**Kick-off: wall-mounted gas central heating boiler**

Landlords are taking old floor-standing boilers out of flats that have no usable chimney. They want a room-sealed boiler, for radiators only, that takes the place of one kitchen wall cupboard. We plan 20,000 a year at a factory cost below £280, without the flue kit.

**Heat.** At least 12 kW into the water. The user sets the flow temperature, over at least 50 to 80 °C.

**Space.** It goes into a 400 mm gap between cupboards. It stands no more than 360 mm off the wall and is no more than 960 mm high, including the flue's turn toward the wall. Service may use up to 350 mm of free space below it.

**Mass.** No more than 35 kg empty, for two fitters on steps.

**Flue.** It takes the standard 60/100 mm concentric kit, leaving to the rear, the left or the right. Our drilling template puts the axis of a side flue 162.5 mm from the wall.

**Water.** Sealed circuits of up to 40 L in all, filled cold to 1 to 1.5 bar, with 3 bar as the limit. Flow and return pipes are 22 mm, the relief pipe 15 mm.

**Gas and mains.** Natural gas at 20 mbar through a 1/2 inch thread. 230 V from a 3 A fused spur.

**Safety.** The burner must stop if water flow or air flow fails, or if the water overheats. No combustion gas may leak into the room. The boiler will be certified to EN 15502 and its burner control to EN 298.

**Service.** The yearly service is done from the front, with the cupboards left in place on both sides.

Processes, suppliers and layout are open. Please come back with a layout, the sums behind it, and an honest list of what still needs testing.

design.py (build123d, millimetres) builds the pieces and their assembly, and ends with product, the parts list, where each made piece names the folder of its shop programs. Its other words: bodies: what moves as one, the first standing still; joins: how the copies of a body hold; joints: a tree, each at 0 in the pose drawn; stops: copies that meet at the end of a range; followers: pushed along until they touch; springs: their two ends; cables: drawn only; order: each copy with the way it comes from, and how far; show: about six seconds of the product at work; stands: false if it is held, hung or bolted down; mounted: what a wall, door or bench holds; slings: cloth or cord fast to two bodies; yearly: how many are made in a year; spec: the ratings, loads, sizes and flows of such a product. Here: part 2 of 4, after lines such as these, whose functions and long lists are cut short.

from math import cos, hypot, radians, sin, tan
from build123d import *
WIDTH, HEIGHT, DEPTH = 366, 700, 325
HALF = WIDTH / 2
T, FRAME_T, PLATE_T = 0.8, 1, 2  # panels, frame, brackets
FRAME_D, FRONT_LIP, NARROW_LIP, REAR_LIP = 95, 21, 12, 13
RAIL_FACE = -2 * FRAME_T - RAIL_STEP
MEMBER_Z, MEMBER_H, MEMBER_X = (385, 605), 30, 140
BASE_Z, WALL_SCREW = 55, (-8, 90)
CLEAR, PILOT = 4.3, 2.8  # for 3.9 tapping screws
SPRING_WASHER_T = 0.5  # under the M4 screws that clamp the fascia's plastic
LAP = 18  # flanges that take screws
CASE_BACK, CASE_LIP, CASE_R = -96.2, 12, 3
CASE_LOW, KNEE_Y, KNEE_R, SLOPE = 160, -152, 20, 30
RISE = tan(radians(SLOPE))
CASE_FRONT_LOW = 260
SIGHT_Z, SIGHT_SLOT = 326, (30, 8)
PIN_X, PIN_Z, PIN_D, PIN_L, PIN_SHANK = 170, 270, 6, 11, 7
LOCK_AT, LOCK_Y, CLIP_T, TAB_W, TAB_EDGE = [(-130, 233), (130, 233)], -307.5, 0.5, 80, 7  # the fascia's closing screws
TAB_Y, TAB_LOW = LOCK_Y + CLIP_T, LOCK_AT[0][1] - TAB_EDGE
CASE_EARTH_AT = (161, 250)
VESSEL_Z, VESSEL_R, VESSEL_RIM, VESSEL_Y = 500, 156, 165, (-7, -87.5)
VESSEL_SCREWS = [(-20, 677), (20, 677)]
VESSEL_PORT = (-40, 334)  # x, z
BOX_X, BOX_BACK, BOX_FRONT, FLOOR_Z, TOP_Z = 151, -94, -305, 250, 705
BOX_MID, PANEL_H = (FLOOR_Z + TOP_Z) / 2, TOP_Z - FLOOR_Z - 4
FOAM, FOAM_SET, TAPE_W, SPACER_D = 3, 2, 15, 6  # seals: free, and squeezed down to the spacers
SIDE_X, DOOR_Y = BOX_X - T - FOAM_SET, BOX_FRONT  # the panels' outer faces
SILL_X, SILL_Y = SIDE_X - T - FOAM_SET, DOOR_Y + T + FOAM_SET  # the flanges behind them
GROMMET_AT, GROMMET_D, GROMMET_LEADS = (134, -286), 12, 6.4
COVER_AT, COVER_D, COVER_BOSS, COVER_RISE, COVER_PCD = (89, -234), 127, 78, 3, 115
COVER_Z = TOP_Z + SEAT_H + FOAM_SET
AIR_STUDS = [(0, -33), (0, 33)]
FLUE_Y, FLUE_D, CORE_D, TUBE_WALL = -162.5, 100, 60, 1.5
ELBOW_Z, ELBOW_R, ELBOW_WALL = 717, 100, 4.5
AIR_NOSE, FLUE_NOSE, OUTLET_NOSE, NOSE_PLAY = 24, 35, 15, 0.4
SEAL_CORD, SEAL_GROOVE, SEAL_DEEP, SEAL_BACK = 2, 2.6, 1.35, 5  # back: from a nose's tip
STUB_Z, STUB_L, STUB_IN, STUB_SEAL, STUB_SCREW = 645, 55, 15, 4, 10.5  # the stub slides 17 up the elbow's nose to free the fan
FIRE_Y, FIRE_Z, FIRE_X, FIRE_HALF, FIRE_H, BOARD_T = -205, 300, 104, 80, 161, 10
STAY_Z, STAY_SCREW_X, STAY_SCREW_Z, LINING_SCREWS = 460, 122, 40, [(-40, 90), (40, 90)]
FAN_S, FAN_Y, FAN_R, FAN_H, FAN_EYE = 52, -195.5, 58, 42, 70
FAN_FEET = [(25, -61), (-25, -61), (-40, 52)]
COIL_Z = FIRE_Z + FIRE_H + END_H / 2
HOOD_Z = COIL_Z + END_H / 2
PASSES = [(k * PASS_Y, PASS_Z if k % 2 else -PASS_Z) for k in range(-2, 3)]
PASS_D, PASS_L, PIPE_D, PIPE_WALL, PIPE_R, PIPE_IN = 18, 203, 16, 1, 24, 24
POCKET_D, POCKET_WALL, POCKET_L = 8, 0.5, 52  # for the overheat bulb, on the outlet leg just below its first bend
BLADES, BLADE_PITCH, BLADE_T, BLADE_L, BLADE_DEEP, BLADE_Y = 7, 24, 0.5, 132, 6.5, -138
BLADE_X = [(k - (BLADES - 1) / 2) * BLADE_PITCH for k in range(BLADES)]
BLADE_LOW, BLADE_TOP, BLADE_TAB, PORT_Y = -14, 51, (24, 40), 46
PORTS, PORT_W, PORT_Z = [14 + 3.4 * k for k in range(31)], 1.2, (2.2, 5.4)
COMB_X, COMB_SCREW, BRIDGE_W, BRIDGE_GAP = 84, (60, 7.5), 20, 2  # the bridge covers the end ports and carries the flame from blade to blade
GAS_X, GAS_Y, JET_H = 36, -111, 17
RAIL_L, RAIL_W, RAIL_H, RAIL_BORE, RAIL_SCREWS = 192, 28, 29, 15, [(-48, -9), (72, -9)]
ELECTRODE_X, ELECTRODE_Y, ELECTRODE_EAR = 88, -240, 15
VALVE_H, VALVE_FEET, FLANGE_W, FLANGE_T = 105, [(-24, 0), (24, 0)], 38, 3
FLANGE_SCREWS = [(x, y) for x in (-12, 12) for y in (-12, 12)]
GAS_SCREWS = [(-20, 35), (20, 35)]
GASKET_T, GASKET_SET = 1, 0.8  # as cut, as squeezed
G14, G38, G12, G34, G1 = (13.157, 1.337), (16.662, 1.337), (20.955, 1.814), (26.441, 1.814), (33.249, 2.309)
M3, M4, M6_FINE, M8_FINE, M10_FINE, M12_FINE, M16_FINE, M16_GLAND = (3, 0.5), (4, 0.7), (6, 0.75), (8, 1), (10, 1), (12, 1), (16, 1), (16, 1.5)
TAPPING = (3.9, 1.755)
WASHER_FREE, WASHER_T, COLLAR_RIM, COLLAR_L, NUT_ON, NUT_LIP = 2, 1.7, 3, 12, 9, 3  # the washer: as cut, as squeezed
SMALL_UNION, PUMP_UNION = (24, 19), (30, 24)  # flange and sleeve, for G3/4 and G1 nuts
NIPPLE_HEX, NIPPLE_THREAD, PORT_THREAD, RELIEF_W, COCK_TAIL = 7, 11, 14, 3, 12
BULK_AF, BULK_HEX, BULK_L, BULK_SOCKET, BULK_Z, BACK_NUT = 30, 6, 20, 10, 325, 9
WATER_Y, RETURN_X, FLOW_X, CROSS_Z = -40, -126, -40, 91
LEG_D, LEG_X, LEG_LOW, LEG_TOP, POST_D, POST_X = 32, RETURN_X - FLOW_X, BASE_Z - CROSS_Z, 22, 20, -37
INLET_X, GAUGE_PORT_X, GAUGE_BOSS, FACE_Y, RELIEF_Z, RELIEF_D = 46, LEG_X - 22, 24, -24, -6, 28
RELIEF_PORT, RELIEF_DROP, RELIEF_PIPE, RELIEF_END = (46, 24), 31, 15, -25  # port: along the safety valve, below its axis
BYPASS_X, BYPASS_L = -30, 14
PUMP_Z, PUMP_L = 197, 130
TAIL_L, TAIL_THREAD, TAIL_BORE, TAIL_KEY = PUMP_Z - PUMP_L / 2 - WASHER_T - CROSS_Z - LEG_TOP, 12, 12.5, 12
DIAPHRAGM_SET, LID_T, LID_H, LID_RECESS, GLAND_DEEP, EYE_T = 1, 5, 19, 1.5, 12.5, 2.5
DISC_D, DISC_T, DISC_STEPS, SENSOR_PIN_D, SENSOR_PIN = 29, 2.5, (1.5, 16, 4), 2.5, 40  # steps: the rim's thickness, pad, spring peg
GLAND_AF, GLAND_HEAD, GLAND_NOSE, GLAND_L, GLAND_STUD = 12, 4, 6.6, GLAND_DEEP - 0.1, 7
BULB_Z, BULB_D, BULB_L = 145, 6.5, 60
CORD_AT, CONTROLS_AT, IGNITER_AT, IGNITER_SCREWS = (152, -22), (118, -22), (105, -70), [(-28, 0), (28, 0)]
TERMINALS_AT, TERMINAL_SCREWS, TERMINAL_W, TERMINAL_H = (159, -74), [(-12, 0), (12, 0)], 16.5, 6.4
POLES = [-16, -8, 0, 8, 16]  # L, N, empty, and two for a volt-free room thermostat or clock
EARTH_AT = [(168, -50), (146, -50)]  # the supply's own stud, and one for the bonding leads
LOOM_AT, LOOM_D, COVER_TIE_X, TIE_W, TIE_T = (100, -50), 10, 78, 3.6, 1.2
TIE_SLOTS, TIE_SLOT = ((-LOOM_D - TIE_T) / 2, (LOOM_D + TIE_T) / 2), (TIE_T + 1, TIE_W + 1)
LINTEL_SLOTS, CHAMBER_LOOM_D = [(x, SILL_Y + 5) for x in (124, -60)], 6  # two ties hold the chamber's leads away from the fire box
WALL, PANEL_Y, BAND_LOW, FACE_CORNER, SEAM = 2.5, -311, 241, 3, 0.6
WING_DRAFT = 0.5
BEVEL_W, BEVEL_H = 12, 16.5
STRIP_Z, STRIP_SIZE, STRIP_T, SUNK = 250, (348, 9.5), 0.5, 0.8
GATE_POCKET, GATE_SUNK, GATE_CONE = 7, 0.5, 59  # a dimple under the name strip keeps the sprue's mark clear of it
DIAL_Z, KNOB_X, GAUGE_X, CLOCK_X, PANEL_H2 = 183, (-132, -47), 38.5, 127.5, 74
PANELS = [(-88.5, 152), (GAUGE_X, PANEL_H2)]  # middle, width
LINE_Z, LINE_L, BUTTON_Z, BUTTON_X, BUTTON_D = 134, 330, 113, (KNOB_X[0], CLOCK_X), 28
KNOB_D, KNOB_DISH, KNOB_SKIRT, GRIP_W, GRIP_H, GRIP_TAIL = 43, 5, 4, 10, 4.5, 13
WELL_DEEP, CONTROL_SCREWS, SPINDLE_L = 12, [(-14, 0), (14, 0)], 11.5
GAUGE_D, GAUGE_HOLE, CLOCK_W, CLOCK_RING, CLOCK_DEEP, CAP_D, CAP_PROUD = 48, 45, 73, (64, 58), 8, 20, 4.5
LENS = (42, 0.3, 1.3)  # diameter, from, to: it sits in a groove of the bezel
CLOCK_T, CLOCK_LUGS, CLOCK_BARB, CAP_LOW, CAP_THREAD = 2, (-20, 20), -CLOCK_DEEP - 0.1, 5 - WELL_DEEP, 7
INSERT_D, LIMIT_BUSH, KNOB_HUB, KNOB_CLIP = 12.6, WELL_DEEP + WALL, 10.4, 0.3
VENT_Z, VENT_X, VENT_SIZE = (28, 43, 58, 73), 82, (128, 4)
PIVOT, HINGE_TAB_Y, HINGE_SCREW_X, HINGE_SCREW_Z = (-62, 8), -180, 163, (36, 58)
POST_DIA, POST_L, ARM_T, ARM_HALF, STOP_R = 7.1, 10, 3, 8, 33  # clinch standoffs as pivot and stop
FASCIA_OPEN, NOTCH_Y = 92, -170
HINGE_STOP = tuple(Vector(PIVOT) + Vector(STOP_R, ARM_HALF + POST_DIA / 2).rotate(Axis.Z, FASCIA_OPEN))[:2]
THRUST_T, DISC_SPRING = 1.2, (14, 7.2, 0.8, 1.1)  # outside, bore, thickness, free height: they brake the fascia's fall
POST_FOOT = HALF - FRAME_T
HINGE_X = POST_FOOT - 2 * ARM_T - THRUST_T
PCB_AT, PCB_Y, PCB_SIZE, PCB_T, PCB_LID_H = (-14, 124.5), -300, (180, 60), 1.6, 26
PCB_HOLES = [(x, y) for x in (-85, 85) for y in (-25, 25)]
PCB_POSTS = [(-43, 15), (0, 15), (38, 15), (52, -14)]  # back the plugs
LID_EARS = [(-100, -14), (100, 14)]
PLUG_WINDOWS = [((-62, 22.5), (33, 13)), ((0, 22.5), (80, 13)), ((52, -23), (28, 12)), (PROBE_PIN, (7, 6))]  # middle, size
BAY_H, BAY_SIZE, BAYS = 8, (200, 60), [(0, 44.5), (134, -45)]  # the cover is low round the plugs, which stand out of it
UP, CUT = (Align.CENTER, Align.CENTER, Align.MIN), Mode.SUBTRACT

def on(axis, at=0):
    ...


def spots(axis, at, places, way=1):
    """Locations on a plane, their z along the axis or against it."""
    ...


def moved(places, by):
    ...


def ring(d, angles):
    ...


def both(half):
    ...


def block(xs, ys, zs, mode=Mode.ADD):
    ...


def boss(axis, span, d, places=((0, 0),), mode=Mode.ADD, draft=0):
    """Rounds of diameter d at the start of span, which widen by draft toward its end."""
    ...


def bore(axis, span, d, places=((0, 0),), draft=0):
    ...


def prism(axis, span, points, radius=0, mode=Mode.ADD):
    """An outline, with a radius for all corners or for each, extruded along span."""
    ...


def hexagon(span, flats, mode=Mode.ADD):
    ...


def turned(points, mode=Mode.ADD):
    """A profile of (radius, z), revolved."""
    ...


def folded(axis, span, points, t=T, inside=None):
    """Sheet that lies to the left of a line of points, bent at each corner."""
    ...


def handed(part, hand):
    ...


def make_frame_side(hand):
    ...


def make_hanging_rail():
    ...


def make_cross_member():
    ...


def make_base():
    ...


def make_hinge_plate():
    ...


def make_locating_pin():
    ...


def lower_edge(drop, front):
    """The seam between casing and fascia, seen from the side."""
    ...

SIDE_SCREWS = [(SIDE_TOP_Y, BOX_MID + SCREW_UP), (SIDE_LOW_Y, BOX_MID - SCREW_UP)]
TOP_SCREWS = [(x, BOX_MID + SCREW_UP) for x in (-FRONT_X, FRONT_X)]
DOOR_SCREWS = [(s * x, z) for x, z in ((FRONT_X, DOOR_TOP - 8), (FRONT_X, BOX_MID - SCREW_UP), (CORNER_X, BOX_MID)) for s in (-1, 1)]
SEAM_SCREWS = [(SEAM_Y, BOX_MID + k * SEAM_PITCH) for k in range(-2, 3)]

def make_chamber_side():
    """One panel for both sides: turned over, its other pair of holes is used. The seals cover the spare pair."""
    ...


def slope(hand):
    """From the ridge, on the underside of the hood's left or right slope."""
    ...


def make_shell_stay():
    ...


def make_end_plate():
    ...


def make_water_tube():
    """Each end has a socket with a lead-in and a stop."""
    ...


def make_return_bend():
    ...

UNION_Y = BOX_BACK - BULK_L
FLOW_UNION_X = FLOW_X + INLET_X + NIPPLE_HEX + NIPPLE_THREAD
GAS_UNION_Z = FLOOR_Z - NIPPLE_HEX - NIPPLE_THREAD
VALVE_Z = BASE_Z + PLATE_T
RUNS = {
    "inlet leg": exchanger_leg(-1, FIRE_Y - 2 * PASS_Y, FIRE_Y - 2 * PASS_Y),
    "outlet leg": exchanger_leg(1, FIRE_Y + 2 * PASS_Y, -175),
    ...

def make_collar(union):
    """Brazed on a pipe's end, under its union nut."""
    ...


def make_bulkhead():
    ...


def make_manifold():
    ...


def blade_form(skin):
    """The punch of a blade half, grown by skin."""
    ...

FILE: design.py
def make_blade_half(hand):
    (low, high), start, end = BLADE_TAB, 0.15, BLADE_L - 0.15
    with BuildPart() as half:
        add(blade_form(BLADE_T))
        add(blade_form(0), mode=CUT)
        prism("z", both(10), [(start, BLADE_LOW), (end, BLADE_LOW), (end, low), (end + 2.5, low), (end + 2.5, high), (end, high), (end, BLADE_TOP), (start, BLADE_TOP), (start, high), (start - 2.5, high), (start - 2.5, low), (start, low)], mode=Mode.INTERSECT)
        with Locations(*[(x, PORT_Y, PORT_Z[0]) for x in PORTS]):
            Box(PORT_W, 5, PORT_Z[1] - PORT_Z[0], align=UP, mode=CUT)
    return half.part if hand > 0 else half.part.mirror(Plane.XY)

def make_burner_comb():
    top = JET_H + BLADE_TOP + BRIDGE_GAP
    with BuildPart() as comb:
        folded("x", both(COMB_X), [(-BRIDGE_W, top), (0, top), (0, T), (-14, T)])
        for x in BLADE_X:
            block((x - 7, x + 7), (0, T), (JET_H - 10, JET_H + 10), CUT)  # the venturi's mouth
            block((x - 0.65, x + 0.65), (0, T), (JET_H + BLADE_TAB[0], JET_H + BLADE_TAB[1] + 0.3), CUT)
        bore("z", (0, T), PILOT, [(x, -COMB_SCREW[1]) for x in both(COMB_SCREW[0])])
    return comb.part


RAIL_SECTION = [(-RAIL_W / 2, 0), (RAIL_W / 2, 0), (RAIL_W / 2, RAIL_H - 5), (RAIL_W / 2 - 5, RAIL_H), (5 - RAIL_W / 2, RAIL_H), (-RAIL_W / 2, RAIL_H - 5)]


def make_injector_rail():
    with BuildPart() as rail:
        prism("x", both(RAIL_L / 2), RAIL_SECTION)
        bore("x", both(RAIL_L / 2), RAIL_BORE, [(0, JET_H)])
        for end in both(RAIL_L / 2):
            bore("x", (end, end * (1 - 28 / RAIL_L)), G38[0], [(0, JET_H)])
        bore("y", (0, -RAIL_W), 6, [(x, JET_H) for x in BLADE_X])  # M6 x 0.75
        bore("z", (0, JET_H), 19, [(GAS_X, 0)])
        bore("z", (0, PORT_THREAD), G12[0], [(GAS_X, 0)])
        bore("z", (0, 11), 3.3, RAIL_SCREWS)
        bore("z", (0, 9), 4, RAIL_SCREWS)
    return rail.part


def make_gas_flange(t=FLANGE_T, hole=PIPE_D + 0.1):
    with BuildPart() as flange:
        Box(FLANGE_W, FLANGE_W, t, align=UP)
        fillet(flange.edges().filter_by(Axis.Z), 5)
        bore("z", (0, t), hole)
        bore("z", (0, t), CLEAR, FLANGE_SCREWS)
    return flange.part


def make_gas_gasket():
    return make_gas_flange(GASKET_T, PIPE_D - 2 * PIPE_WALL)


def make_gas_bracket():
    with BuildPart() as bracket:
        prism("z", (0, PLATE_T), [(-32, -24), (32, -24), (32, 44), (-32, 44)], 6)
        bore("z", (0, PLATE_T), 28)
        bore("z", (0, PLATE_T), CLEAR, VALVE_FEET + GAS_SCREWS)
    return bracket.part


# Fascia
def fascia_form(inset):
    """The fascia's outside, drawn in by inset and left long at the top."""
    lean, lift, back = tan(radians(WING_DRAFT)), inset / cos(radians(SLOPE)), CASE_BACK + inset
    half = lambda y: HALF - inset - (CASE_BACK - y) * lean
    face, band, corner, top = PANEL_Y + inset, inset - DEPTH, FACE_CORNER - inset / 2, CASE_FRONT_LOW + 40
    with BuildPart() as brow:
        prism("z", (0, top), [(half(back), back), (-half(back), back), (-half(band), band), (half(band), band)], [0, 0, CASE_R - inset, CASE_R - inset])
        prism("x", both(HALF), [(-DEPTH, BAND_LOW + lift), (30 - DEPTH, BAND_LOW + lift - 30 * RISE), (30 - DEPTH, top), (-DEPTH, top)], mode=Mode.INTERSECT)
    with BuildPart() as form:
        right = [(half(back), back), (half(face + corner), face + corner), (half(face) - corner, face)]
        prism("z", (0, top), right + [(-x, y) for x, y in right[::-1]])
        add(brow.part)
        knee = lift + (CASE_BACK - KNEE_Y) * lean
        prism("x", both(HALF), [(back, lift - inset * lean), (KNEE_Y, knee), (-DEPTH, knee + (DEPTH + KNEE_Y) * RISE), (-DEPTH, -1), (back, -1)], mode=CUT)
        with BuildSketch(on("y", KNEE_Y)):  # bevels along the sloping underside
            for s in (-1, 1):
                with Locations((s * HALF, knee - lift + BEVEL_H + 1.8 * inset)):
                    Polygon((0, 0), (0, -2 * BEVEL_H), (-2 * s * BEVEL_W, -2 * BEVEL_H), align=None)
        extrude(amount=DEPTH, dir=(0, -1, RISE), both=True, mode=CUT)
    return form.part


HINGE_SCREWS = [(x, z) for x in both(HINGE_SCREW_X) for z in HINGE_SCREW_Z]
KNOBS, BUTTONS = [(x, DIAL_Z) for x in KNOB_X], [(x, BUTTON_Z) for x in BUTTON_X]
PCB_BOSSES = [(PCB_AT[0] + x, PCB_AT[1] - y) for x, y in PCB_HOLES + PCB_POSTS + LID_EARS]
WELL_Y = PANEL_Y + WELL_DEEP


def fascia_room():
    """The hollow behind the fascia, less its bosses."""
    with BuildPart() as room:
        add(fascia_form(WALL))
        bore("y", (WELL_Y + WALL, PANEL_Y), KNOB_D + 5, KNOBS, 1)
        bore("y", (WELL_Y + WALL, PANEL_Y), BUTTON_D + 4, BUTTONS, 1)
        bore("y", (LOCK_Y, -DEPTH), 13, LOCK_AT, 1)
        bore("y", (2 * WALL - DEPTH, 2 - DEPTH), 2, [(0, STRIP_Z)], GATE_CONE)  # keeps the wall behind the gate's dimple
        bore("y", (HINGE_TAB_Y, -270), 13.5, HINGE_SCREWS, WING_DRAFT)
        bore("y", (PCB_Y, PANEL_Y), 6, PCB_BOSSES, 1)
        with BuildSketch(on("y", PANEL_Y + CLOCK_DEEP)), Locations((CLOCK_X, DIAL_Z)):
            Rectangle(PANEL_H2 + 3, PANEL_H2 + 3)
        extrude(amount=CLOCK_DEEP, taper=-1, mode=CUT)
    return room.part


def fascia_recesses():
    """All that is sunk into the fascia from the front."""
    with BuildPart() as sunk:
        with BuildSketch(on("y", PANEL_Y)):
            for x, wide in PANELS:
                with Locations((x, DIAL_Z)):
                    RectangleRounded(wide, PANEL_H2, 2)
            with Locations((0, LINE_Z)):
                SlotOverall(LINE_L, 2)
            with Locations((0, BUTTON_Z)):
                RectangleRounded(LINE_L, 22, 2)
            with Locations(*BUTTONS):
                Circle(BUTTON_D / 2 + 3.5)
        extrude(amount=SUNK, both=True)
        boss("y", (WELL_Y, PANEL_Y - 1), KNOB_D + 0.8, KNOBS, draft=1)
        boss("y", (WELL_Y, PANEL_Y - 1), BUTTON_D - 0.5, BUTTONS, draft=1)
        boss("y", (PANEL_Y, -DEPTH), 8.5, LOCK_AT, draft=1)
        with Locations(*spots("y", -DEPTH, [(0, STRIP_Z)])):
            Cylinder(GATE_POCKET / 2, GATE_SUNK, align=UP)
            with Locations((0, 0, GATE_SUNK)):
                Cone(GATE_POCKET / 2, 0, GATE_POCKET / 2 / tan(radians(GATE_CONE)), align=UP)
        boss("y", (HINGE_TAB_Y - WALL, -270), 9, HINGE_SCREWS, draft=WING_DRAFT)
        with BuildSketch(on("y", PANEL_Y + CLOCK_DEEP)), Locations((CLOCK_X, DIAL_Z)):
            Rectangle(CLOCK_W + 0.6, CLOCK_W + 0.6)
        extrude(amount=CLOCK_DEEP + 1, taper=-1)
        for x in both(CLOCK_W / 2):  # ledges under the clock blank
            with BuildSketch(on("y", PANEL_Y + 2)), Locations((CLOCK_X + x, DIAL_Z)):
                Rectangle(4, CLOCK_W + 2)
            extrude(amount=-CLOCK_DEEP, taper=-1, mode=CUT)
        for z in VENT_Z:
            with BuildSketch(on("y", KNEE_Y - z / RISE + 11)), Locations(*[(x, z) for x in both(VENT_X)]):
                SlotOverall(*VENT_SIZE)
            extrude(amount=18, taper=-1)
    return sunk.part

def make_fascia():
    with BuildPart() as fascia:
        add(fascia_form(0))
        add(fascia_room(), mode=CUT)
        add(fascia_recesses(), mode=CUT)
        prism("x", both(HALF), [*lower_edge(SEAM, -DEPTH - 1), (-DEPTH - 1, HEIGHT), (-FRAME_D, HEIGHT)], [0, KNEE_R + SEAM, 0, 0, 0], CUT)
        prism("z", (-1, 20), [(-150, -FRAME_D), (-148, NOTCH_Y), (148, NOTCH_Y), (150, -FRAME_D)], mode=CUT)  # clears the cocks and pipes
        floor = (WELL_Y, WELL_Y + WALL)
        for d, places in ((8, KNOBS), (CLEAR, [p for k in KNOBS for p in moved(CONTROL_SCREWS, k)]), (16.2, BUTTONS[:1]), (10.2, BUTTONS[1:])):
            bore("y", floor, d, places)
        bore("y", (PANEL_Y, PANEL_Y + WALL), GAUGE_HOLE, [(GAUGE_X, DIAL_Z)])
        bore("y", (PANEL_Y, LOCK_Y), CLEAR, LOCK_AT)
        bore("y", (HINGE_TAB_Y - WALL, HINGE_TAB_Y), CLEAR, HINGE_SCREWS)
        bore("y", (PCB_Y, PANEL_Y + WALL), 2.3, PCB_BOSSES)
    return fascia.part


def make_hinge_arm(hand):
    (y, z), tab = PIVOT, (HINGE_SCREW_Z[0] - 7.5, HINGE_SCREW_Z[1] + 7.5)
    root, low, high = HINGE_TAB_Y + 2 * ARM_T, z - ARM_HALF, z + ARM_HALF
    with BuildPart() as arm:
        prism("x", (0, ARM_T), [(y + STOP_R + 6, low), (y + STOP_R + 6, high), (y - 25, high), (-150, tab[1]), (root, tab[1]), (root, tab[0]), (-168, tab[0]), (-130, 6), (-100, 6), (-80, low)], [3, 3, 5, 5, 0, 0, 3, 5, 5, 5])
        folded("z", tab, [(HINGE_SCREW_X - HINGE_X - 7.5, HINGE_TAB_Y), (ARM_T, HINGE_TAB_Y), (ARM_T, root + 2)], ARM_T)
        bore("x", (0, ARM_T), POST_DIA + 0.2, [PIVOT])
        bore("y", (HINGE_TAB_Y, HINGE_TAB_Y + ARM_T), 5.4, [(HINGE_SCREW_X - HINGE_X, h) for h in HINGE_SCREW_Z])  # for M4 clinch nuts
    return handed(arm.part, hand)


def d_shaft(span, over=0, mode=Mode.ADD, draft=0):
    """A 6 spindle with a flat at 4.6, grown all round by over; draft widens its lower end."""
    with BuildPart() as shaft:
        with BuildSketch(Plane.XY.offset(span[1])):
            Circle(3 + over)
            with Locations((0, 1.6 + over)):
                Rectangle(8, 4, align=(Align.CENTER, Align.MIN), mode=CUT)
        extrude(amount=span[0] - span[1], taper=-draft)
    add(shaft.part, mode=mode)


def make_knob():
    rim, skirt, hub, boss_r = KNOB_D / 2, -KNOB_SKIRT, 3 - WELL_DEEP, KNOB_HUB / 2
    with BuildPart() as hollow:
        with BuildSketch(Plane.XZ):
            with BuildLine():
                TangentArc((boss_r, -KNOB_DISH - 1.8), (rim - 2, -2.6), tangent=(1, 0.1))
                Polyline((rim - 2, -2.6), (rim - 1.8, skirt), (rim + 1, skirt), (rim + 1, hub), (boss_r - 0.1, hub), (boss_r, -KNOB_DISH - 1.8))
            make_face()
        revolve(axis=Axis.Z)
    with BuildPart() as knob:
        with BuildSketch(Plane.XZ):
            with BuildLine():
                TangentArc((0, -KNOB_DISH), (rim - 0.8, 0), tangent=(1, 0))
                Polyline((rim - 0.8, 0), (rim - 0.15, 0), (rim, skirt), (rim, hub), (0, hub), (0, -KNOB_DISH))
            make_face()
        revolve(axis=Axis.Z)
        with BuildSketch(Plane.XY.offset(-KNOB_DISH - 1)):
            with Locations((0, (rim - 1.5 - GRIP_TAIL) / 2)):
                RectangleRounded(GRIP_W, rim - 1.5 + GRIP_TAIL, 3)
        extrude(amount=KNOB_DISH + 1 + GRIP_H, taper=1)
        for half, deep in ((GRIP_W, 0), (0.8, 0.7)):  # the grip's ramp, and the pointer's groove in it
            prism("x", both(half), [(0, GRIP_H - deep), (rim - 1.5, 0.8 - deep), (rim - 1.5, GRIP_H + 1), (0, GRIP_H + 1)], mode=CUT)
        add(hollow.part, mode=CUT)
        for y, length, top in ((10.5, 8, -0.7), (-8.3, 4.6, 2)):  # coring
            with BuildSketch(Plane.XY.offset(-8)), Locations((0, y)):
                RectangleRounded(5.6, length, 1.5)
            extrude(amount=top + 8, taper=1, mode=CUT)
        bore("z", (2, hub), 3.8, [(0, -0.7)], 1)
        d_shaft((-WELL_DEEP, SPINDLE_L - WELL_DEEP - WALL), KNOB_CLIP, CUT, 0.6)
    return knob.part


def make_clock_blank():
    edge, back, barb = CLOCK_W / 2, -CLOCK_T, CLOCK_BARB
    with BuildPart() as lug:
        prism("x", (-5, 5), [(edge - 1.4, back), (edge, back), (edge + 0.1, barb), (edge + 0.8, barb), (edge - 0.2, barb - 2.5), (edge - 1.2, barb - 2.5)])
        prism("y", (0, CLOCK_W), [(-4, back), (4, back), (3.8, barb - 3), (-3.8, barb - 3)], mode=Mode.INTERSECT)
    with BuildPart() as blank:
        block(both(edge), both(edge), (back, 0))
        with BuildSketch():
            Circle(CLOCK_RING[0] / 2)
            Circle(CLOCK_RING[1] / 2, mode=CUT)
        extrude(amount=1)
        with PolarLocations(0, 2), Locations(*[(x, 0) for x in CLOCK_LUGS]):
            add(lug.part)
    return blank.part


def make_reset_cap():
    low, roof, seat = CAP_LOW, CAP_PROUD - 3, CAP_LOW + CAP_THREAD
    with BuildPart() as cap:
        turned([(0, roof), (5.1, roof), (5.2, low), (CAP_D / 2 + 0.2, low), (CAP_D / 2, CAP_PROUD), (0, CAP_PROUD)])
        bore("z", (seat, low), INSERT_D - 0.1, draft=0.5)  # for the insert
        block(both(0.9), both(CAP_D), (CAP_PROUD - 1, CAP_PROUD), CUT)  # coin slot
    return cap.part


def make_name_strip():
    with BuildPart() as strip:
        with BuildSketch():
            RectangleRounded(*STRIP_SIZE, 1)
        extrude(amount=STRIP_T)
    return strip.part


def make_controller():
    with BuildPart() as board:
        Box(*PCB_SIZE, PCB_T, align=UP)
        bore("z", (0, PCB_T), 3.2, PCB_HOLES)
    return board.part


def controller_form(inset):
    with BuildPart() as form:
        with BuildSketch():
            RectangleRounded(*(size + 6 - 2 * inset for size in PCB_SIZE), 3 - inset)
        extrude(amount=PCB_LID_H - inset, taper=1)
        with BuildSketch(Plane.XY.offset(BAY_H - inset)), Locations(*BAYS):
            RectangleRounded(*(size + 2 * inset for size in BAY_SIZE), 1 + inset)
        extrude(amount=PCB_LID_H, taper=-1, mode=CUT)
    return form.part


def make_controller_cover():
    with BuildPart() as cover:
        add(controller_form(0))
        with BuildSketch(), Locations(*[(x * 0.97, y) for x, y in LID_EARS]):
            RectangleRounded(16, 12, 3)
        extrude(amount=2)
        add(controller_form(2), mode=CUT)
        bore("z", (0, 2), 3.2, LID_EARS)
        with BuildSketch(Plane.XY.offset(BAY_H)):
            for middle, size in PLUG_WINDOWS:
                with Locations(middle):
                    Rectangle(*size)
        extrude(amount=-2, mode=CUT)
        with Locations(*[(COVER_TIE_X, y, PCB_LID_H) for y in TIE_SLOTS]):
            Box(*TIE_SLOT[::-1], 4, mode=CUT)
    return cover.part


# Bought parts
def make_screw(d, length, head, high, point=0):
    with BuildPart() as screw:
        tip = (0.4, 0.8 * d) if point else (0.39 * d, 0.12 * d)
        turned([(0, -length), (tip[0], -length), (d / 2, tip[1] - length), (d / 2, 0), (head / 2, 0), (head / 2, 0.55 * high), (0.32 * head, high), (0, high)])
        for turn in (0, 90):  # cross recess
            with Locations(Pos(0, 0, high) * Rot(0, 0, turn)):
                Box(0.5 * head, 0.12 * head, high, mode=CUT)
    return screw.part


def make_tapping_screw(d, length):
    return make_screw(d, length, 1.9 * d, 0.83 * d, True)


def make_cap_screw(d, length, head, key):
    with BuildPart() as screw:
        boss("z", (-length, 0), d)
        boss("z", (0, d), head)
        hexagon((0.45 * d, d), key, CUT)
    return screw.part


def make_nut(d, flats, high):
    with BuildPart() as nut:
        hexagon((0, high), flats)
        bore("z", (0, high), d)
    return nut.part


def make_round(*steps, hole=0):
    """Washers, studs, bushes and the like: (diameter, from, to) for each step."""
    with BuildPart() as part:
        for d, *span in steps:
            boss("z", span, d)
        if hole:
            bore("z", both(100), hole)
    return part.part


def make_plug(key, head, d, length):
    with BuildPart() as plug:
        add(make_round((head, 0, 3), (d, -length, 0)))
        hexagon((-2, 3), key, CUT)
    return plug.part


def make_disc_spring():
    outside, inside, t, free = DISC_SPRING
    with BuildPart() as disc:
        turned([(inside / 2, 0), (inside / 2, t), (outside / 2, free), (outside / 2, free - t)])
    return disc.part


def make_clip_nut():
    back = T + 2 * CLIP_T
    with BuildPart() as clip:
        block(both(6), (-TAB_EDGE - CLIP_T, 6), (0, -back))
        block(both(6), (-TAB_EDGE, 6), (-CLIP_T, CLIP_T - back), CUT)
        boss("z", (-back, -back - 1.8), 6)
        bore("z", (0, -CLIP_T), CLEAR)
        bore("z", (0, -back - 1.8), TAPPING[0])
    return clip.part


def make_knob_clip():
    span = (SPINDLE_L - 6, SPINDLE_L)
    with BuildPart() as clip:
        d_shaft(span, KNOB_CLIP + 0.1)
        d_shaft(span, -0.1, CUT)
    return clip.part


def make_cap_insert():
    with BuildPart() as insert:
        boss("z", (CAP_LOW + CAP_THREAD, CAP_LOW), INSERT_D - 0.05, draft=0.5)
        bore("z", (CAP_LOW + CAP_THREAD, CAP_LOW), 10)
    return insert.part


def make_cable_tie(d=LOOM_D):
    """Round a loom, and through the slots of a wall whose far face is z = 0."""
    r, high, corner = d / 2, d + 2, 0.4 * d
    with BuildPart() as tie:
        for grow, mode in ((TIE_T, Mode.ADD), (0, CUT)):
            prism("y", both(TIE_W / 2), [(-r - grow, -grow), (r + grow, -grow), (r + grow, high + grow), (-r - grow, high + grow)], [0, 0, corner + grow, corner + grow], mode)
        block(both(3.2), both(3.1), (high, high + 4.6))
    return tie.part


def make_grommet():
    with BuildPart() as grommet:
        add(make_round((GROMMET_D + 4, 0, 2), (GROMMET_D + 1, -T, 0), (GROMMET_D + 3, -T - 2, -T)))
        bore("z", both(5), 2, GROMMET_HOLES)
        bore("z", both(5), 1.2)  # for the capillary
    return grommet.part


GROMMET_HOLES = ring(GROMMET_LEADS, range(0, 360, 72))
SEAL_LOW, SILL_TOP, SEAL_TOP, SEAL_REAR = BOX_MID - PANEL_H / 2, FLOOR_Z + LAP, TOP_Z - LAP + TAPE_W, BOX_BACK - T


def make_seal(axis, holes, *strips):
    """Lengths of foam tape, butted, each as its two spans."""
    with BuildPart() as seal:
        for us, zs in strips:
            block(*((both(FOAM / 2), us) if axis == "x" else (us, both(FOAM / 2))), zs)
        bore(axis, both(FOAM), SPACER_D, holes)
    return seal.part


def make_side_seal():
    return make_seal("x", SIDE_SCREWS[:1] + SEAM_SCREWS, ((BOX_FRONT + T, SEAL_REAR), (SEAL_TOP - TAPE_W, SEAL_TOP)), ((SEAL_REAR - TAPE_W, SEAL_REAR), (SEAL_LOW, SEAL_TOP)))


def make_sill_seal():
    return make_seal("x", SIDE_SCREWS[1:], ((SILL_Y + 2 * T, SEAL_REAR), (SILL_TOP - TAPE_W, SILL_TOP)))


def make_front_seal():
    uprights = [((s * SIDE_X, s * (SIDE_X - TAPE_W)), (SILL_TOP, TOP_Z - LAP)) for s in (-1, 1)]
    return make_seal("y", DOOR_SCREWS, *uprights, *[(both(SIDE_X), (z - TAPE_W, z)) for z in (SILL_TOP, TOP_Z - LAP)])


def make_head_seal():
    return make_seal("y", TOP_SCREWS, (both(SIDE_X), (SEAL_TOP - TAPE_W, SEAL_TOP)))


def make_o_ring(inside, cord):
    return Torus((inside + cord) / 2, cord / 2)


def make_rivet():
    grip = T + FRAME_T
    with BuildPart() as rivet:
        turned([(0, 1.8), (1.6, 1.3), (2.65, 0), (1.5, 0), (1.5, -grip), (2.65, -grip), (1.6, -grip - 1.3), (0, -grip - 1.8)])
    return rivet.part


def make_union_nut(thread, flats, union):
    seat = WASHER_T + COLLAR_RIM
    with BuildPart() as nut:
        hexagon((-NUT_ON, seat + NUT_LIP), flats)
        bore("z", (-NUT_ON, seat), thread[0])
        bore("z", (seat, seat + NUT_LIP), union[1] + 0.5)
    return nut.part


def make_fitting(flats, high, *steps, hole=0, socket=None):
    """A hexagon on z = 0, with threads or sleeves as (diameter, from, to)."""
    with BuildPart() as fitting:
        hexagon((0, high), flats)
        add(make_round(*steps))
        if hole:
            bore("z", both(50), hole)
        if socket:
            bore("z", socket[1:], socket[0])
    return fitting.part


def make_jet():
    with BuildPart() as jet:
        add(make_fitting(7, 2.5, (6, -4.5, 0), (5, 2.5, 3.5), hole=1.3))
        bore("z", (-4.5, 1.5), 3)
    return jet.part


def make_electrode():
    with BuildPart() as electrode:
        boss("z", (-14, 59), 7)
        boss("z", (-23, -14), 4)
        prism("z", (0, 1.2), [(-6, -6), (ELECTRODE_EAR + 6, -6), (ELECTRODE_EAR + 6, 6), (-6, 6)], 5)
        bore("z", (0, 1.2), PILOT, [(ELECTRODE_EAR, 0)])
        with BuildLine() as wire:
            FilletPolyline((0, 0, 59), (0, 0, 69), (-11.5, 0, 69), radius=3)
        with BuildSketch(Plane.XY.offset(59)):
            Circle(1.25)
        sweep(path=wire.wire())
    return electrode.part


def make_vessel():
    with BuildPart() as vessel:
        boss("y", VESSEL_Y, 2 * VESSEL_R)
        fillet(vessel.edges().filter_by(GeomType.CIRCLE), 18)
        boss("y", (-36, -46), 2 * VESSEL_RIM)  # the crimped seam
        top, port = VESSEL_SCREWS[0][1] - VESSEL_Z, (VESSEL_PORT[0], WATER_Y)
        prism("y", (RAIL_FACE, RAIL_FACE - PLATE_T), [(-28, VESSEL_R - 4), (28, VESSEL_R - 4), (28, top + 7), (-28, top + 7)], [0, 0, 3, 3])
        with BuildSketch(on("y", RAIL_FACE)):  # the bracket's foot follows the shell
            Circle(VESSEL_R + PLATE_T)
            with Locations((0, VESSEL_R)):
                Rectangle(56, 10, mode=Mode.INTERSECT)
            Circle(VESSEL_R - 0.5, mode=CUT)
        extrude(amount=28)
        bore("y", (RAIL_FACE, RAIL_FACE - PLATE_T), 5.5, moved(VESSEL_SCREWS, (0, -VESSEL_Z)))
        boss("z", (VESSEL_PORT[1] - VESSEL_Z, -130), 20, [port])
        bore("z", (VESSEL_PORT[1] - VESSEL_Z, VESSEL_PORT[1] - VESSEL_Z + 12), G14[0], [port])
        with Locations(Rot(0, 48, 0)):
            boss("z", (VESSEL_R - 2, VESSEL_R + 16), 8, [(0, -60)])  # charging nipple
    return vessel.part


VENT_AT = (54, 40)  # on the pump: x, z; it leaves room for a spanner on the upper union


def make_pump():
    with BuildPart() as pump:
        boss("y", (24, -24), 84)
        boss("y", (-24, -108), 86)
        fillet(pump.edges().group_by(Axis.Y)[0], 6)
        boss("y", (-108, -110), 22)
        block((38, 62), (-40, -100), both(24))  # terminal box
        boss("z", both(PUMP_L / 2), G1[0])
        prism("y", (-16, -32), ring(116, range(45, 360, 90)), 8)
        for place in spots("y", -32, ring(97, range(45, 360, 90)), -1):  # on these four screws the head comes off forward, and the unions stay
            add(place * make_cap_screw(6, 12, 10, 5))
        block((0, VENT_AT[0]), both(12), (10, 28))
        boss("z", (10, VENT_AT[1]), 24, [(VENT_AT[0], 0)])
        bore("z", (VENT_AT[1] - 10, VENT_AT[1]), G38[0], [(VENT_AT[0], 0)])
        bore("z", both(PUMP_L / 2), 20)
    return pump.part


def make_safety_valve():
    with BuildPart() as valve:
        add(make_fitting(27, 10, (G12[0], -11, 0), (30, 10, 58), (22, 58, 80), socket=(12, -11, 20)))
        along, below = RELIEF_PORT
        boss("y", (0, -below), 27, [(0, along)])
        bore("y", (-below, 12 - below), G12[0], [(0, along)])  # Rc 1/2
    return valve.part


def make_relief_elbow():
    with BuildPart() as elbow:
        add(make_fitting(22, 12, (20, -18, 0)).moved(Pos(0, 0, 18) * Rot(0, 0, 30)))
        boss("x", (-10, RELIEF_DROP), 22)
        boss("x", (RELIEF_DROP, RELIEF_DROP + NIPPLE_THREAD), G12[0])
        bore("x", (-6, RELIEF_DROP + NIPPLE_THREAD), 13)
        bore("z", (0, 14), 12)
        bore("z", (14, 30), RELIEF_PIPE)
    return elbow.part


def make_cock_tail():
    with BuildPart() as tail:
        add(make_round((G12[0], 0, NIPPLE_THREAD), (G34[0], -COCK_TAIL, 0), hole=12.5))
        hexagon((-COCK_TAIL, NIPPLE_THREAD), TAIL_KEY, CUT)
    return tail.part


COCK_BALL, COCK_L, COCK_REACH = -21, 43, 32


def make_cock(angled):
    """A quarter-turn valve under a G3/4 union. Water leaves downward by a nut and olive for 22 tube, gas comes from the wall's side by Rc 1/2."""
    ball = [(0, COCK_BALL)]
    with BuildPart() as body:
        add(make_round((SMALL_UNION[0], -WASHER_T - COLLAR_RIM, -WASHER_T), (SMALL_UNION[1], -9, -WASHER_T), (30, -34, -9)))
        boss("y", (0, -20), 15, ball)
        if angled:
            boss("y", (0, COCK_REACH), 26, ball)
            bore("y", (0, COCK_REACH), 13, ball)
            bore("y", (COCK_REACH - 13, COCK_REACH), G12[0], ball)
        else:
            hexagon((-32, -COCK_L), 30)
            bore("z", (-32, -COCK_L), 22.2)
        bore("z", (0, COCK_BALL if angled else -COCK_L), 13)
        with Locations((0, 0, COCK_BALL)):
            Sphere(10.1, mode=CUT)
        bore("y", (0, -20), 8.1, ball)
    return body.part


def make_cock_ball(angled):
    with BuildPart() as ball:
        Sphere(10)
        boss("y", (0, -24), 8)
        bore("z", (10, -4 if angled else -10), 13)
        if angled:
            bore("y", (0, 10), 12)
        block(both(0.6), (-22, -24), both(4), CUT)
    return ball.part


def make_gas_valve():
    with BuildPart() as valve:
        block(both(30), (-28, 16), (0, VALVE_H - 6))
        block(both(18), (-18, 16), (0, VALVE_H))
        block((-8, 28), (-28, -60), (12, VALVE_H - 12))  # the two coils
        boss("y", (-28, -40), 13, [(-19, 78)])  # regulator cap
        boss("y", (-28, -40), 7, [(-19, 20), (-19, 58)])  # test points
        bore("z", (0, VALVE_H), 13)
        bore("z", (0, 13), G12[0])
        bore("z", (0, 10), 4, VALVE_FEET)
        bore("z", (VALVE_H - 10, VALVE_H), 4, FLANGE_SCREWS)
    return valve.part


FAN = Pos(0, FIRE_Y, HOOD_Z) * slope(-1) * Pos(-FAN_S, FAN_Y - FIRE_Y, T)
OUTLET = FAN.inverse() * Pos(0, FLUE_Y, STUB_Z)
NOZZLE_Z = (-8, -20)
ORIFICE_D, ORIFICE_T = 42, 1  # between the taps: the gas that passes it makes the air switch's pressure

def fan_scroll(inset):
    with BuildPart() as scroll:
        boss("z", (inset, FAN_H - inset), 2 * (FAN_R - inset))
        block((0, FAN_S + 12), (8 + inset, FAN_R - 0.5 - inset), (inset, FAN_H - inset))
        with Locations(OUTLET):
            boss("z", (-110, STUB_IN), CORE_D + 4 - 3.5 * inset)
        split(bisect_by=Plane.XY.offset(inset))
    return scroll.part


def make_fan():
    with BuildPart() as fan:
        add(fan_scroll(0))
        for x, y in FAN_FEET:
            with BuildSketch():
                SlotCenterPoint((0.85 * x, 0.85 * y), (x, y), 12)
            extrude(amount=1)
        boss("z", (FAN_H, FAN_H + 62), 18)
        block(both(30), (-42, 22), (FAN_H + 16, FAN_H + 41))  # shaded-pole motor
        block(both(17), (-53, -19), (FAN_H + 5, FAN_H + 52))
        with Locations(OUTLET):
            boss("x", (0, 46), 5, [(0, z) for z in NOZZLE_Z])
            boss("z", (0, STUB_IN), CORE_D + 8)
            boss("y", (0, -CORE_D / 2 - 7), 8, [(0, STUB_SCREW)])
        add(fan_scroll(2), mode=CUT)
        with Locations(OUTLET):
            orifice = [sum(NOZZLE_Z) / 2 + z for z in both(ORIFICE_T / 2)]
            boss("z", orifice, CORE_D)
            bore("z", orifice, ORIFICE_D)
            bore("z", (0, STUB_IN), CORE_D + NOSE_PLAY)
            bore("z", [STUB_SEAL + z for z in both(SEAL_GROOVE / 2)], CORE_D + NOSE_PLAY + 2 * SEAL_DEEP)
            bore("x", (0, 46), 3, [(0, z) for z in NOZZLE_Z])
            bore("y", (0, -CORE_D), M4[0], [(0, STUB_SCREW)])
        bore("z", (0, 2), FAN_EYE)
        bore("z", (0, 1), CLEAR, FAN_FEET)
        bore("z", (0, FAN_H + 58), 6.1)
    return fan.part


def make_fan_wheel():
    with BuildPart() as wheel:
        boss("z", (FAN_H - 6, FAN_H - 5), 96)
        boss("z", (FAN_H - 14, FAN_H + 57.8), 6)
        with Locations((0, 0, 5)), PolarLocations(42, 24), Locations(Rot(0, 0, 25)):
            Box(11, 0.6, FAN_H - 11, align=UP)
    return wheel.part


def make_air_switch():
    with BuildPart() as switch:
        boss("z", (-2, -28), 54)
        with BuildSketch():
            SlotCenterPoint((0, 0), AIR_STUDS[1], 11)
        extrude(amount=-2.5)
        bore("z", (0, -3), CLEAR, AIR_STUDS)
        boss("x", (0, -40), 5, [(0, -16), (0, -24)])
        block((0, 24), both(12), (-28, -38))
    return switch.part


PIN_TIP, EYE_Z = SENSOR_PIN - 2 * DISC_T, DIAPHRAGM_SET + LID_H + GLAND_HEAD


def make_flow_switch():
    with BuildPart() as switch:
        block((-7, 24), both(7), (EYE_Z, EYE_Z + EYE_T))
        bore("z", (EYE_Z, EYE_Z + EYE_T), 8.2)
        block((18, 24), both(7), (EYE_Z, PIN_TIP + 2))
        block((-10, 24), both(7), (PIN_TIP + 1.5, PIN_TIP + 16))
        bore("z", (PIN_TIP, PIN_TIP + 4), 3.1)
    return switch.part


def make_control(wide, high, deep):
    """The body of a switch or thermostat that two M4 screws hold behind a panel."""
    with BuildPart() as body:
        block(both(wide / 2), both(high / 2), (0, -deep))
        fillet(body.edges().filter_by(Axis.Z), 3)
        for x in both(10):
            block((x - 4.5, x + 4.5), both(2.5), (-deep, -deep - 10))  # sleeved tabs
        bore("z", (0, -6), 4, CONTROL_SCREWS)
        bore("z", (0, -10), 6.1)
    return body.part


def make_spindle():
    with BuildPart() as spindle:
        boss("z", (-10, 3), 6)
        d_shaft((3, SPINDLE_L))
    return spindle.part


def make_limit_thermostat():
    with BuildPart() as body:
        block(both(15), both(14), (0, -24))
        for x in both(8):
            block((x - 4.5, x + 4.5), both(2.5), (-24, -34))
        boss("z", (0, LIMIT_BUSH), 10)
        boss("z", (LIMIT_BUSH, LIMIT_BUSH + 1), 4)
    return body.part


def make_bulb_clip():
    far = (PIPE_D + BULB_D) / 2
    with BuildPart() as clip:
        with BuildSketch():
            for grow, mode in ((0.5, Mode.ADD), (0, CUT)):
                Circle(PIPE_D / 2 + grow, mode=mode)
                with Locations((far, 0)):
                    Circle(BULB_D / 2 + grow, mode=mode)
                with Locations((far / 2, 0)):
                    Rectangle(far, BULB_D + 2 * grow, mode=mode)
            with Locations((-PIPE_D / 2, 0)):
                Rectangle(8, 13.5, mode=CUT)
        extrude(amount=7, both=True)
    return clip.part


def make_pocket_clip():
    with BuildPart() as clip:
        add(make_round((POCKET_D + 0.8, -0.4, 6), (BULB_D + 0.8, -6, 0), hole=BULB_D))
        bore("z", (0, 6), POCKET_D)
        block((-2, -POCKET_D), both(POCKET_D), both(6), CUT)
    return clip.part


def make_terminal_strip():
    with BuildPart() as strip:
        block(both(POLES[-1] + 3.5), both(TERMINAL_W / 2), (0, TERMINAL_H))
        towers = [(x, y) for x in POLES for y in both(4.2)]
        boss("z", (0, 13), 6, towers)
        bore("z", (11, 13), 4.5, towers)  # the clamp screws lie below
        bore("y", both(TERMINAL_W), 2.8, [(x, TERMINAL_H / 2) for x in POLES])
        bore("z", (0, TERMINAL_H), 2.7, TERMINAL_SCREWS)
    return strip.part


def make_gauge():
    body, catch = GAUGE_HOLE / 2 - 0.2, SUNK - WALL - 0.1
    with BuildPart() as gauge:
        turned([(0, -24), (body, -24), (body, 0), (GAUGE_D / 2, 0), (GAUGE_D / 2, 1), (GAUGE_D / 2 - 1, 1.8), (20.5, 1.8), (19.5, -3), (0, -3)])
        bore("z", LENS[1:], LENS[0])
        boss("z", (-24, -30), 6)
        bore("z", (-3, -8), 1.6)
        for s in (-1, 1):  # snap lugs
            block((s * 20.2, s * HALF), both(4), (-18, -0.8), CUT)
            prism("y", both(3), [(s * 21, -19), (s * 22, -19), (s * 23, catch), (s * 22.3, catch), (s * 22.3, -1.2), (s * 21.3, -1.2)])
    return gauge.part


def make_gauge_dial():
    with BuildPart() as dial:
        add(make_round((38.6, -3, -2.5), hole=2))
        for count, length, wide in ((21, 2, 0.4), (5, 4.5, 1)):
            with Locations((0, 0, -2.5)), PolarLocations(18 - length / 2, count, -45, 270, endpoint=True):
                Box(length, wide, 0.6, mode=CUT)
    return dial.part


def make_gauge_pointer():
    with BuildPart() as pointer:
        prism("z", (-2, -1.5), [(5, -1.3), (5, 1.3), (-16, 0.3), (-16, -0.3)])
        boss("z", (-2, -1.2), 5)
        boss("z", (-8, -2), 1.5)
    return Rot(0, 0, 45) * pointer.part


def make_reset_switch():
    with BuildPart() as switch:
        add(make_round((22, 0, 4), (16, -14, 0), (13, -30, -14)))
        bore("z", (-8, 4), 10.1)
    return switch.part


def make_igniter():
    with BuildPart() as igniter:
        block(both(21), both(13), (0, 24))
        block(both(33), both(6), (0, 2))
        boss("z", (24, 34), 8, [(10, 0)])
        bore("z", (0, 2), CLEAR, IGNITER_SCREWS)
    return igniter.part


# Where things stand
CHAMBER_SCREWS = [(x, z) for x in both(MEMBER_X) for z in MEMBER_Z]
STAY_SCREWS = [(x, STAY_Z + z) for x in both(STAY_SCREW_X) for z in both(STAY_SCREW_Z)]
COMB_SCREWS = [(x, y) for x in both(COMB_SCREW[0]) for y in (BLADE_Y - COMB_SCREW[1], BLADE_Y - BLADE_L + COMB_SCREW[1])]
ELECTRODE_SCREWS = [(x, ELECTRODE_Y) for x in both(ELECTRODE_X + ELECTRODE_EAR)]
DECK_Z = FLOOR_Z + T
JET_Z = DECK_Z + JET_H
FIRE, COIL, MANIFOLD, COVER = Pos(0, FIRE_Y, FIRE_Z), Pos(0, FIRE_Y, COIL_Z), Pos(FLOW_X, WATER_Y, CROSS_Z), Pos(*COVER_AT, COVER_Z)
FIRE_FRONT, SENSOR = spots("y", FIRE_Y - FIRE_HALF, [(0, FIRE_Z)], -1)[0], spots("y", WATER_Y + FACE_Y, [(FLOW_X, CROSS_Z)], -1)[0]
PCB, GAUGE = spots("y", PCB_Y, [PCB_AT])[0], spots("y", PANEL_Y + SUNK, [(GAUGE_X, DIAL_Z)], -1)[0]
CONTROLS, WELLS = spots("y", WELL_Y + WALL, KNOBS, -1), spots("y", WELL_Y, BUTTONS, -1)
COCKS = [Pos(x, y, z - COCK_TAIL) * Rot(0, 0, turn) for x, y, z, turn in ((RETURN_X, WATER_Y, BASE_Z, -30), (FLOW_X, WATER_Y, BASE_Z, 0), (GAS_X, GAS_Y, VALVE_Z, 0))]  # the first looks past the relief elbow
COCK_UNIONS = [p * Rot(180, 0, 0) for p in COCKS]
UNIONS = [*spots("y", UNION_Y, [(x, BULK_Z) for x in (RETURN_X, -RETURN_X)], -1), *spots("x", FLOW_UNION_X, [(WATER_Y, CROSS_Z)]), *spots("z", GAS_UNION_Z, [(GAS_X, GAS_Y)], -1)]
PUMP_UNIONS = [spots("z", PUMP_Z + s * PUMP_L / 2, [(RETURN_X, WATER_Y)], s)[0] for s in (-1, 1)]
BULKHEADS = spots("y", BOX_BACK, [(x, BULK_Z) for x in (RETURN_X, -RETURN_X)], -1)
BULB_CLIP = Pos(-RETURN_X, WATER_Y, BULB_Z) * Rot(0, 0, -90)
LEG_CORNER, LEG_KNEE = map(Vector, RUNS["outlet leg"][1:3])
POCKET = Plane(LEG_CORNER, x_dir=(1, 0, 0), z_dir=LEG_CORNER - LEG_KNEE).location * Rot(0, 0, -90) * Pos((PIPE_D + POCKET_D) / 2, 0, -PIPE_R - POCKET_L)
BULBS = [BULB_CLIP * Pos((PIPE_D + BULB_D) / 2, 0, -BULB_L / 2), POCKET * Pos(0, 0, POCKET_L - BULB_L)]  # control, overheat
ELBOW, TERMINALS = Pos(0, FLUE_Y, ELBOW_Z), Pos(*TERMINALS_AT, BASE_Z)
BLADE_PLACES = [Plane((x, BLADE_Y, JET_Z), x_dir=(0, -1, 0), z_dir=(-1, 0, 0)).location for x in BLADE_X]
RETURN_BENDS = [COIL * Plane((s * (PASS_L / 2 + 0.5), (a[0] + b[0]) / 2, 0), x_dir=(s, 0, 0), z_dir=(0, a[1] - b[1], b[0] - a[0])).location for s, a, b in zip((1, -1, 1, -1), PASSES, PASSES[1:])]
ON_WASHER = Pos(0, 0, WASHER_T)
PIVOTS = [spots("x", s * (POST_FOOT - POST_L), [PIVOT], -s)[0] for s in (-1, 1)]  # on the posts' ends
SPRING_GAP = HINGE_X - (POST_FOOT - POST_L)
SPRING_STACK = [Pos(0, 0, k * DISC_SPRING[3] - SPRING_GAP / 2) * Rot(turn, 0, 0) for k, turn in ((-0.5, 180), (-0.5, 0), (1.5, 180))]
EARTHS = spots("z", BASE_Z, EARTH_AT) + spots("y", TAB_Y + T, [CASE_EARTH_AT])
TIES = [Pos(*LOOM_AT, BASE_Z) * Rot(180, 0, 0), PCB * Pos(COVER_TIE_X, 0, PCB_LID_H - 2) * Rot(0, 0, 90)]
CHAMBER_TIES = [Pos(x, y + (CHAMBER_LOOM_D + TIE_T) / 2, TOP_Z - 2 * LAP + T) * Rot(180, 0, 90) for x, y in LINTEL_SLOTS]


def make_board(wide, sight=False):
    """Refractory lining, bought cut to size."""
    with BuildPart() as board:
        block(both(wide / 2), (T, FIRE_H), (0, -BOARD_T))
        chamfer(board.edges().filter_by(Axis.X).group_by(Axis.Y)[0].sort_by(Axis.Z)[-1], 1)
        bore("z", (0, -BOARD_T), 5, LINING_SCREWS)
        if sight:
            bore("z", (0, -BOARD_T), 16, [(0, SIGHT_Z - FIRE_Z)])
    return board.part


LININGS = [FIRE * Rot(0, 0, turn) * on("y", -reach).location for turn, reach in ((90, FIRE_X), (-90, FIRE_X), (180, FIRE_HALF))]
HOT_FACES = [lining * p for lining in (*LININGS, FIRE_FRONT) for p in spots("z", -BOARD_T, LINING_SCREWS, -1)]

if __name__ == "__main__":
    short, long, small = make_tapping_screw(3.9, 6.5), make_tapping_screw(3.9, 9.5), make_tapping_screw(2.9, 9.5)
    m4x8, m4x10, m5x8, m4_nut = make_screw(4, 8, 8, 3.1), make_screw(4, 10, 8, 3.1), make_screw(5, 8, 9.5, 3.7), make_nut(4, 7, 3.2)
    spring_washer = make_round((8, 0, SPRING_WASHER_T), hole=4.3)
    lock_nut, spacer, medium = make_fitting(7, 3.2, (6.6, 3.2, 5), hole=4), make_round((SPACER_D, 0, FOAM_SET), hole=4.2), make_tapping_screw(3.9, 8)
    member, stay, side, end_plate, tube, bend = make_cross_member(), make_shell_stay(), make_chamber_side(), make_end_plate(), make_water_tube(), make_return_bend()
    left_half, right_half, comb, jet, electrode = make_blade_half(1), make_blade_half(-1), make_burner_comb(), make_jet(), make_electrode()
    collar, bulkhead, knob, spindle, peg, union_nut = make_collar(SMALL_UNION), make_bulkhead(), make_knob(), make_spindle(), make_locating_pin(), make_union_nut(G34, 30, SMALL_UNION)
    assembly = Compound(children=[
        Pos(-HALF, 0, 0) * make_frame_side(-1),  # Frame side left-1
        Pos(HALF, 0, 0) * make_frame_side(1),  # Frame side right-1
        Location() * make_hanging_rail(),  # Hanging rail-1
        *[Pos(0, BOX_BACK, z) * member for z in MEMBER_Z],  # Cross member
        Pos(0, 0, BASE_Z) * make_base(),  # Base-1
        *[p * make_round((8.7, 0, 2), (6.4, -0.9, 0), hole=5) for p in spots("y", RAIL_FACE + FRAME_T, VESSEL_SCREWS)],  # Clinch nut
        *[Pos(x, 0, 0) * make_hinge_plate() for x in both(POST_FOOT - ARM_T / 2)],  # Hinge plate
        *[p * make_round((POST_DIA, 0, POST_L), hole=4) for s in (-1, 1) for p in spots("x", s * POST_FOOT, [PIVOT, HINGE_STOP], -s)],  # Hinge post
        *[p * make_round((4, 0, 10)) for p in spots("z", BASE_Z - FRAME_T, EARTH_AT)],  # Earth stud
        spots("y", TAB_Y, [CASE_EARTH_AT], -1)[0] * m4x8,  # Earth screw-1
        *[p * make_round((9, 0, 0.8), hole=4.3) for p in EARTHS],  # Earth tag
        *[p * make_round((8, 0.8, 1.3), hole=4.3) for p in EARTHS],  # Earth washer
        *[p * Pos(0, 0, 1.3) * m4_nut for p in EARTHS],  # Earth nut
        *[p * make_fitting(19, 3.5, (16, -8, 0), (15, 3.5, 6), (21, 6, 25), hole=7) for p in spots("z", BASE_Z - FRAME_T, [CORD_AT, CONTROLS_AT], -1)],  # Cord gland
        *[p * make_nut(16, 22, 5) for p in spots("z", BASE_Z, [CORD_AT, CONTROLS_AT])],  # Gland nut
        TERMINALS * make_terminal_strip(),  # Terminal strip-1
        *[TERMINALS * Pos(*p, TERMINAL_H) * make_tapping_screw(2.2, 9.5) for p in TERMINAL_SCREWS],  # Terminal screw
        *[p * peg for p in spots("y", -FRAME_D, [(x, PIN_Z) for x in both(PIN_X)], -1)],  # Locating pin
        *[p * lock_nut for p in spots("y", FRAME_T - FRAME_D, [(x, PIN_Z) for x in both(PIN_X)])],  # Pin nut
        Pos(0, 0, VESSEL_Z) * make_vessel(),  # Expansion vessel-1
        *[p * make_round((10, 0, 1), hole=5.3) for p in spots("y", RAIL_FACE - PLATE_T, VESSEL_SCREWS, -1)],  # Vessel washer
        *[p * m5x8 for p in spots("y", RAIL_FACE - PLATE_T - 1, VESSEL_SCREWS, -1)],  # Vessel screw
        MANIFOLD * make_manifold(),  # Manifold-1
        spots("z", BASE_Z - FRAME_T, [(FLOW_X + POST_X, WATER_Y)], -1)[0] * m5x8,  # Manifold screw-1
        MANIFOLD * spots("x", BYPASS_X, [(0, 0)], -1)[0] * make_plug(6, 12.7, M12_FINE[0], BYPASS_L),  # Bypass valve-1
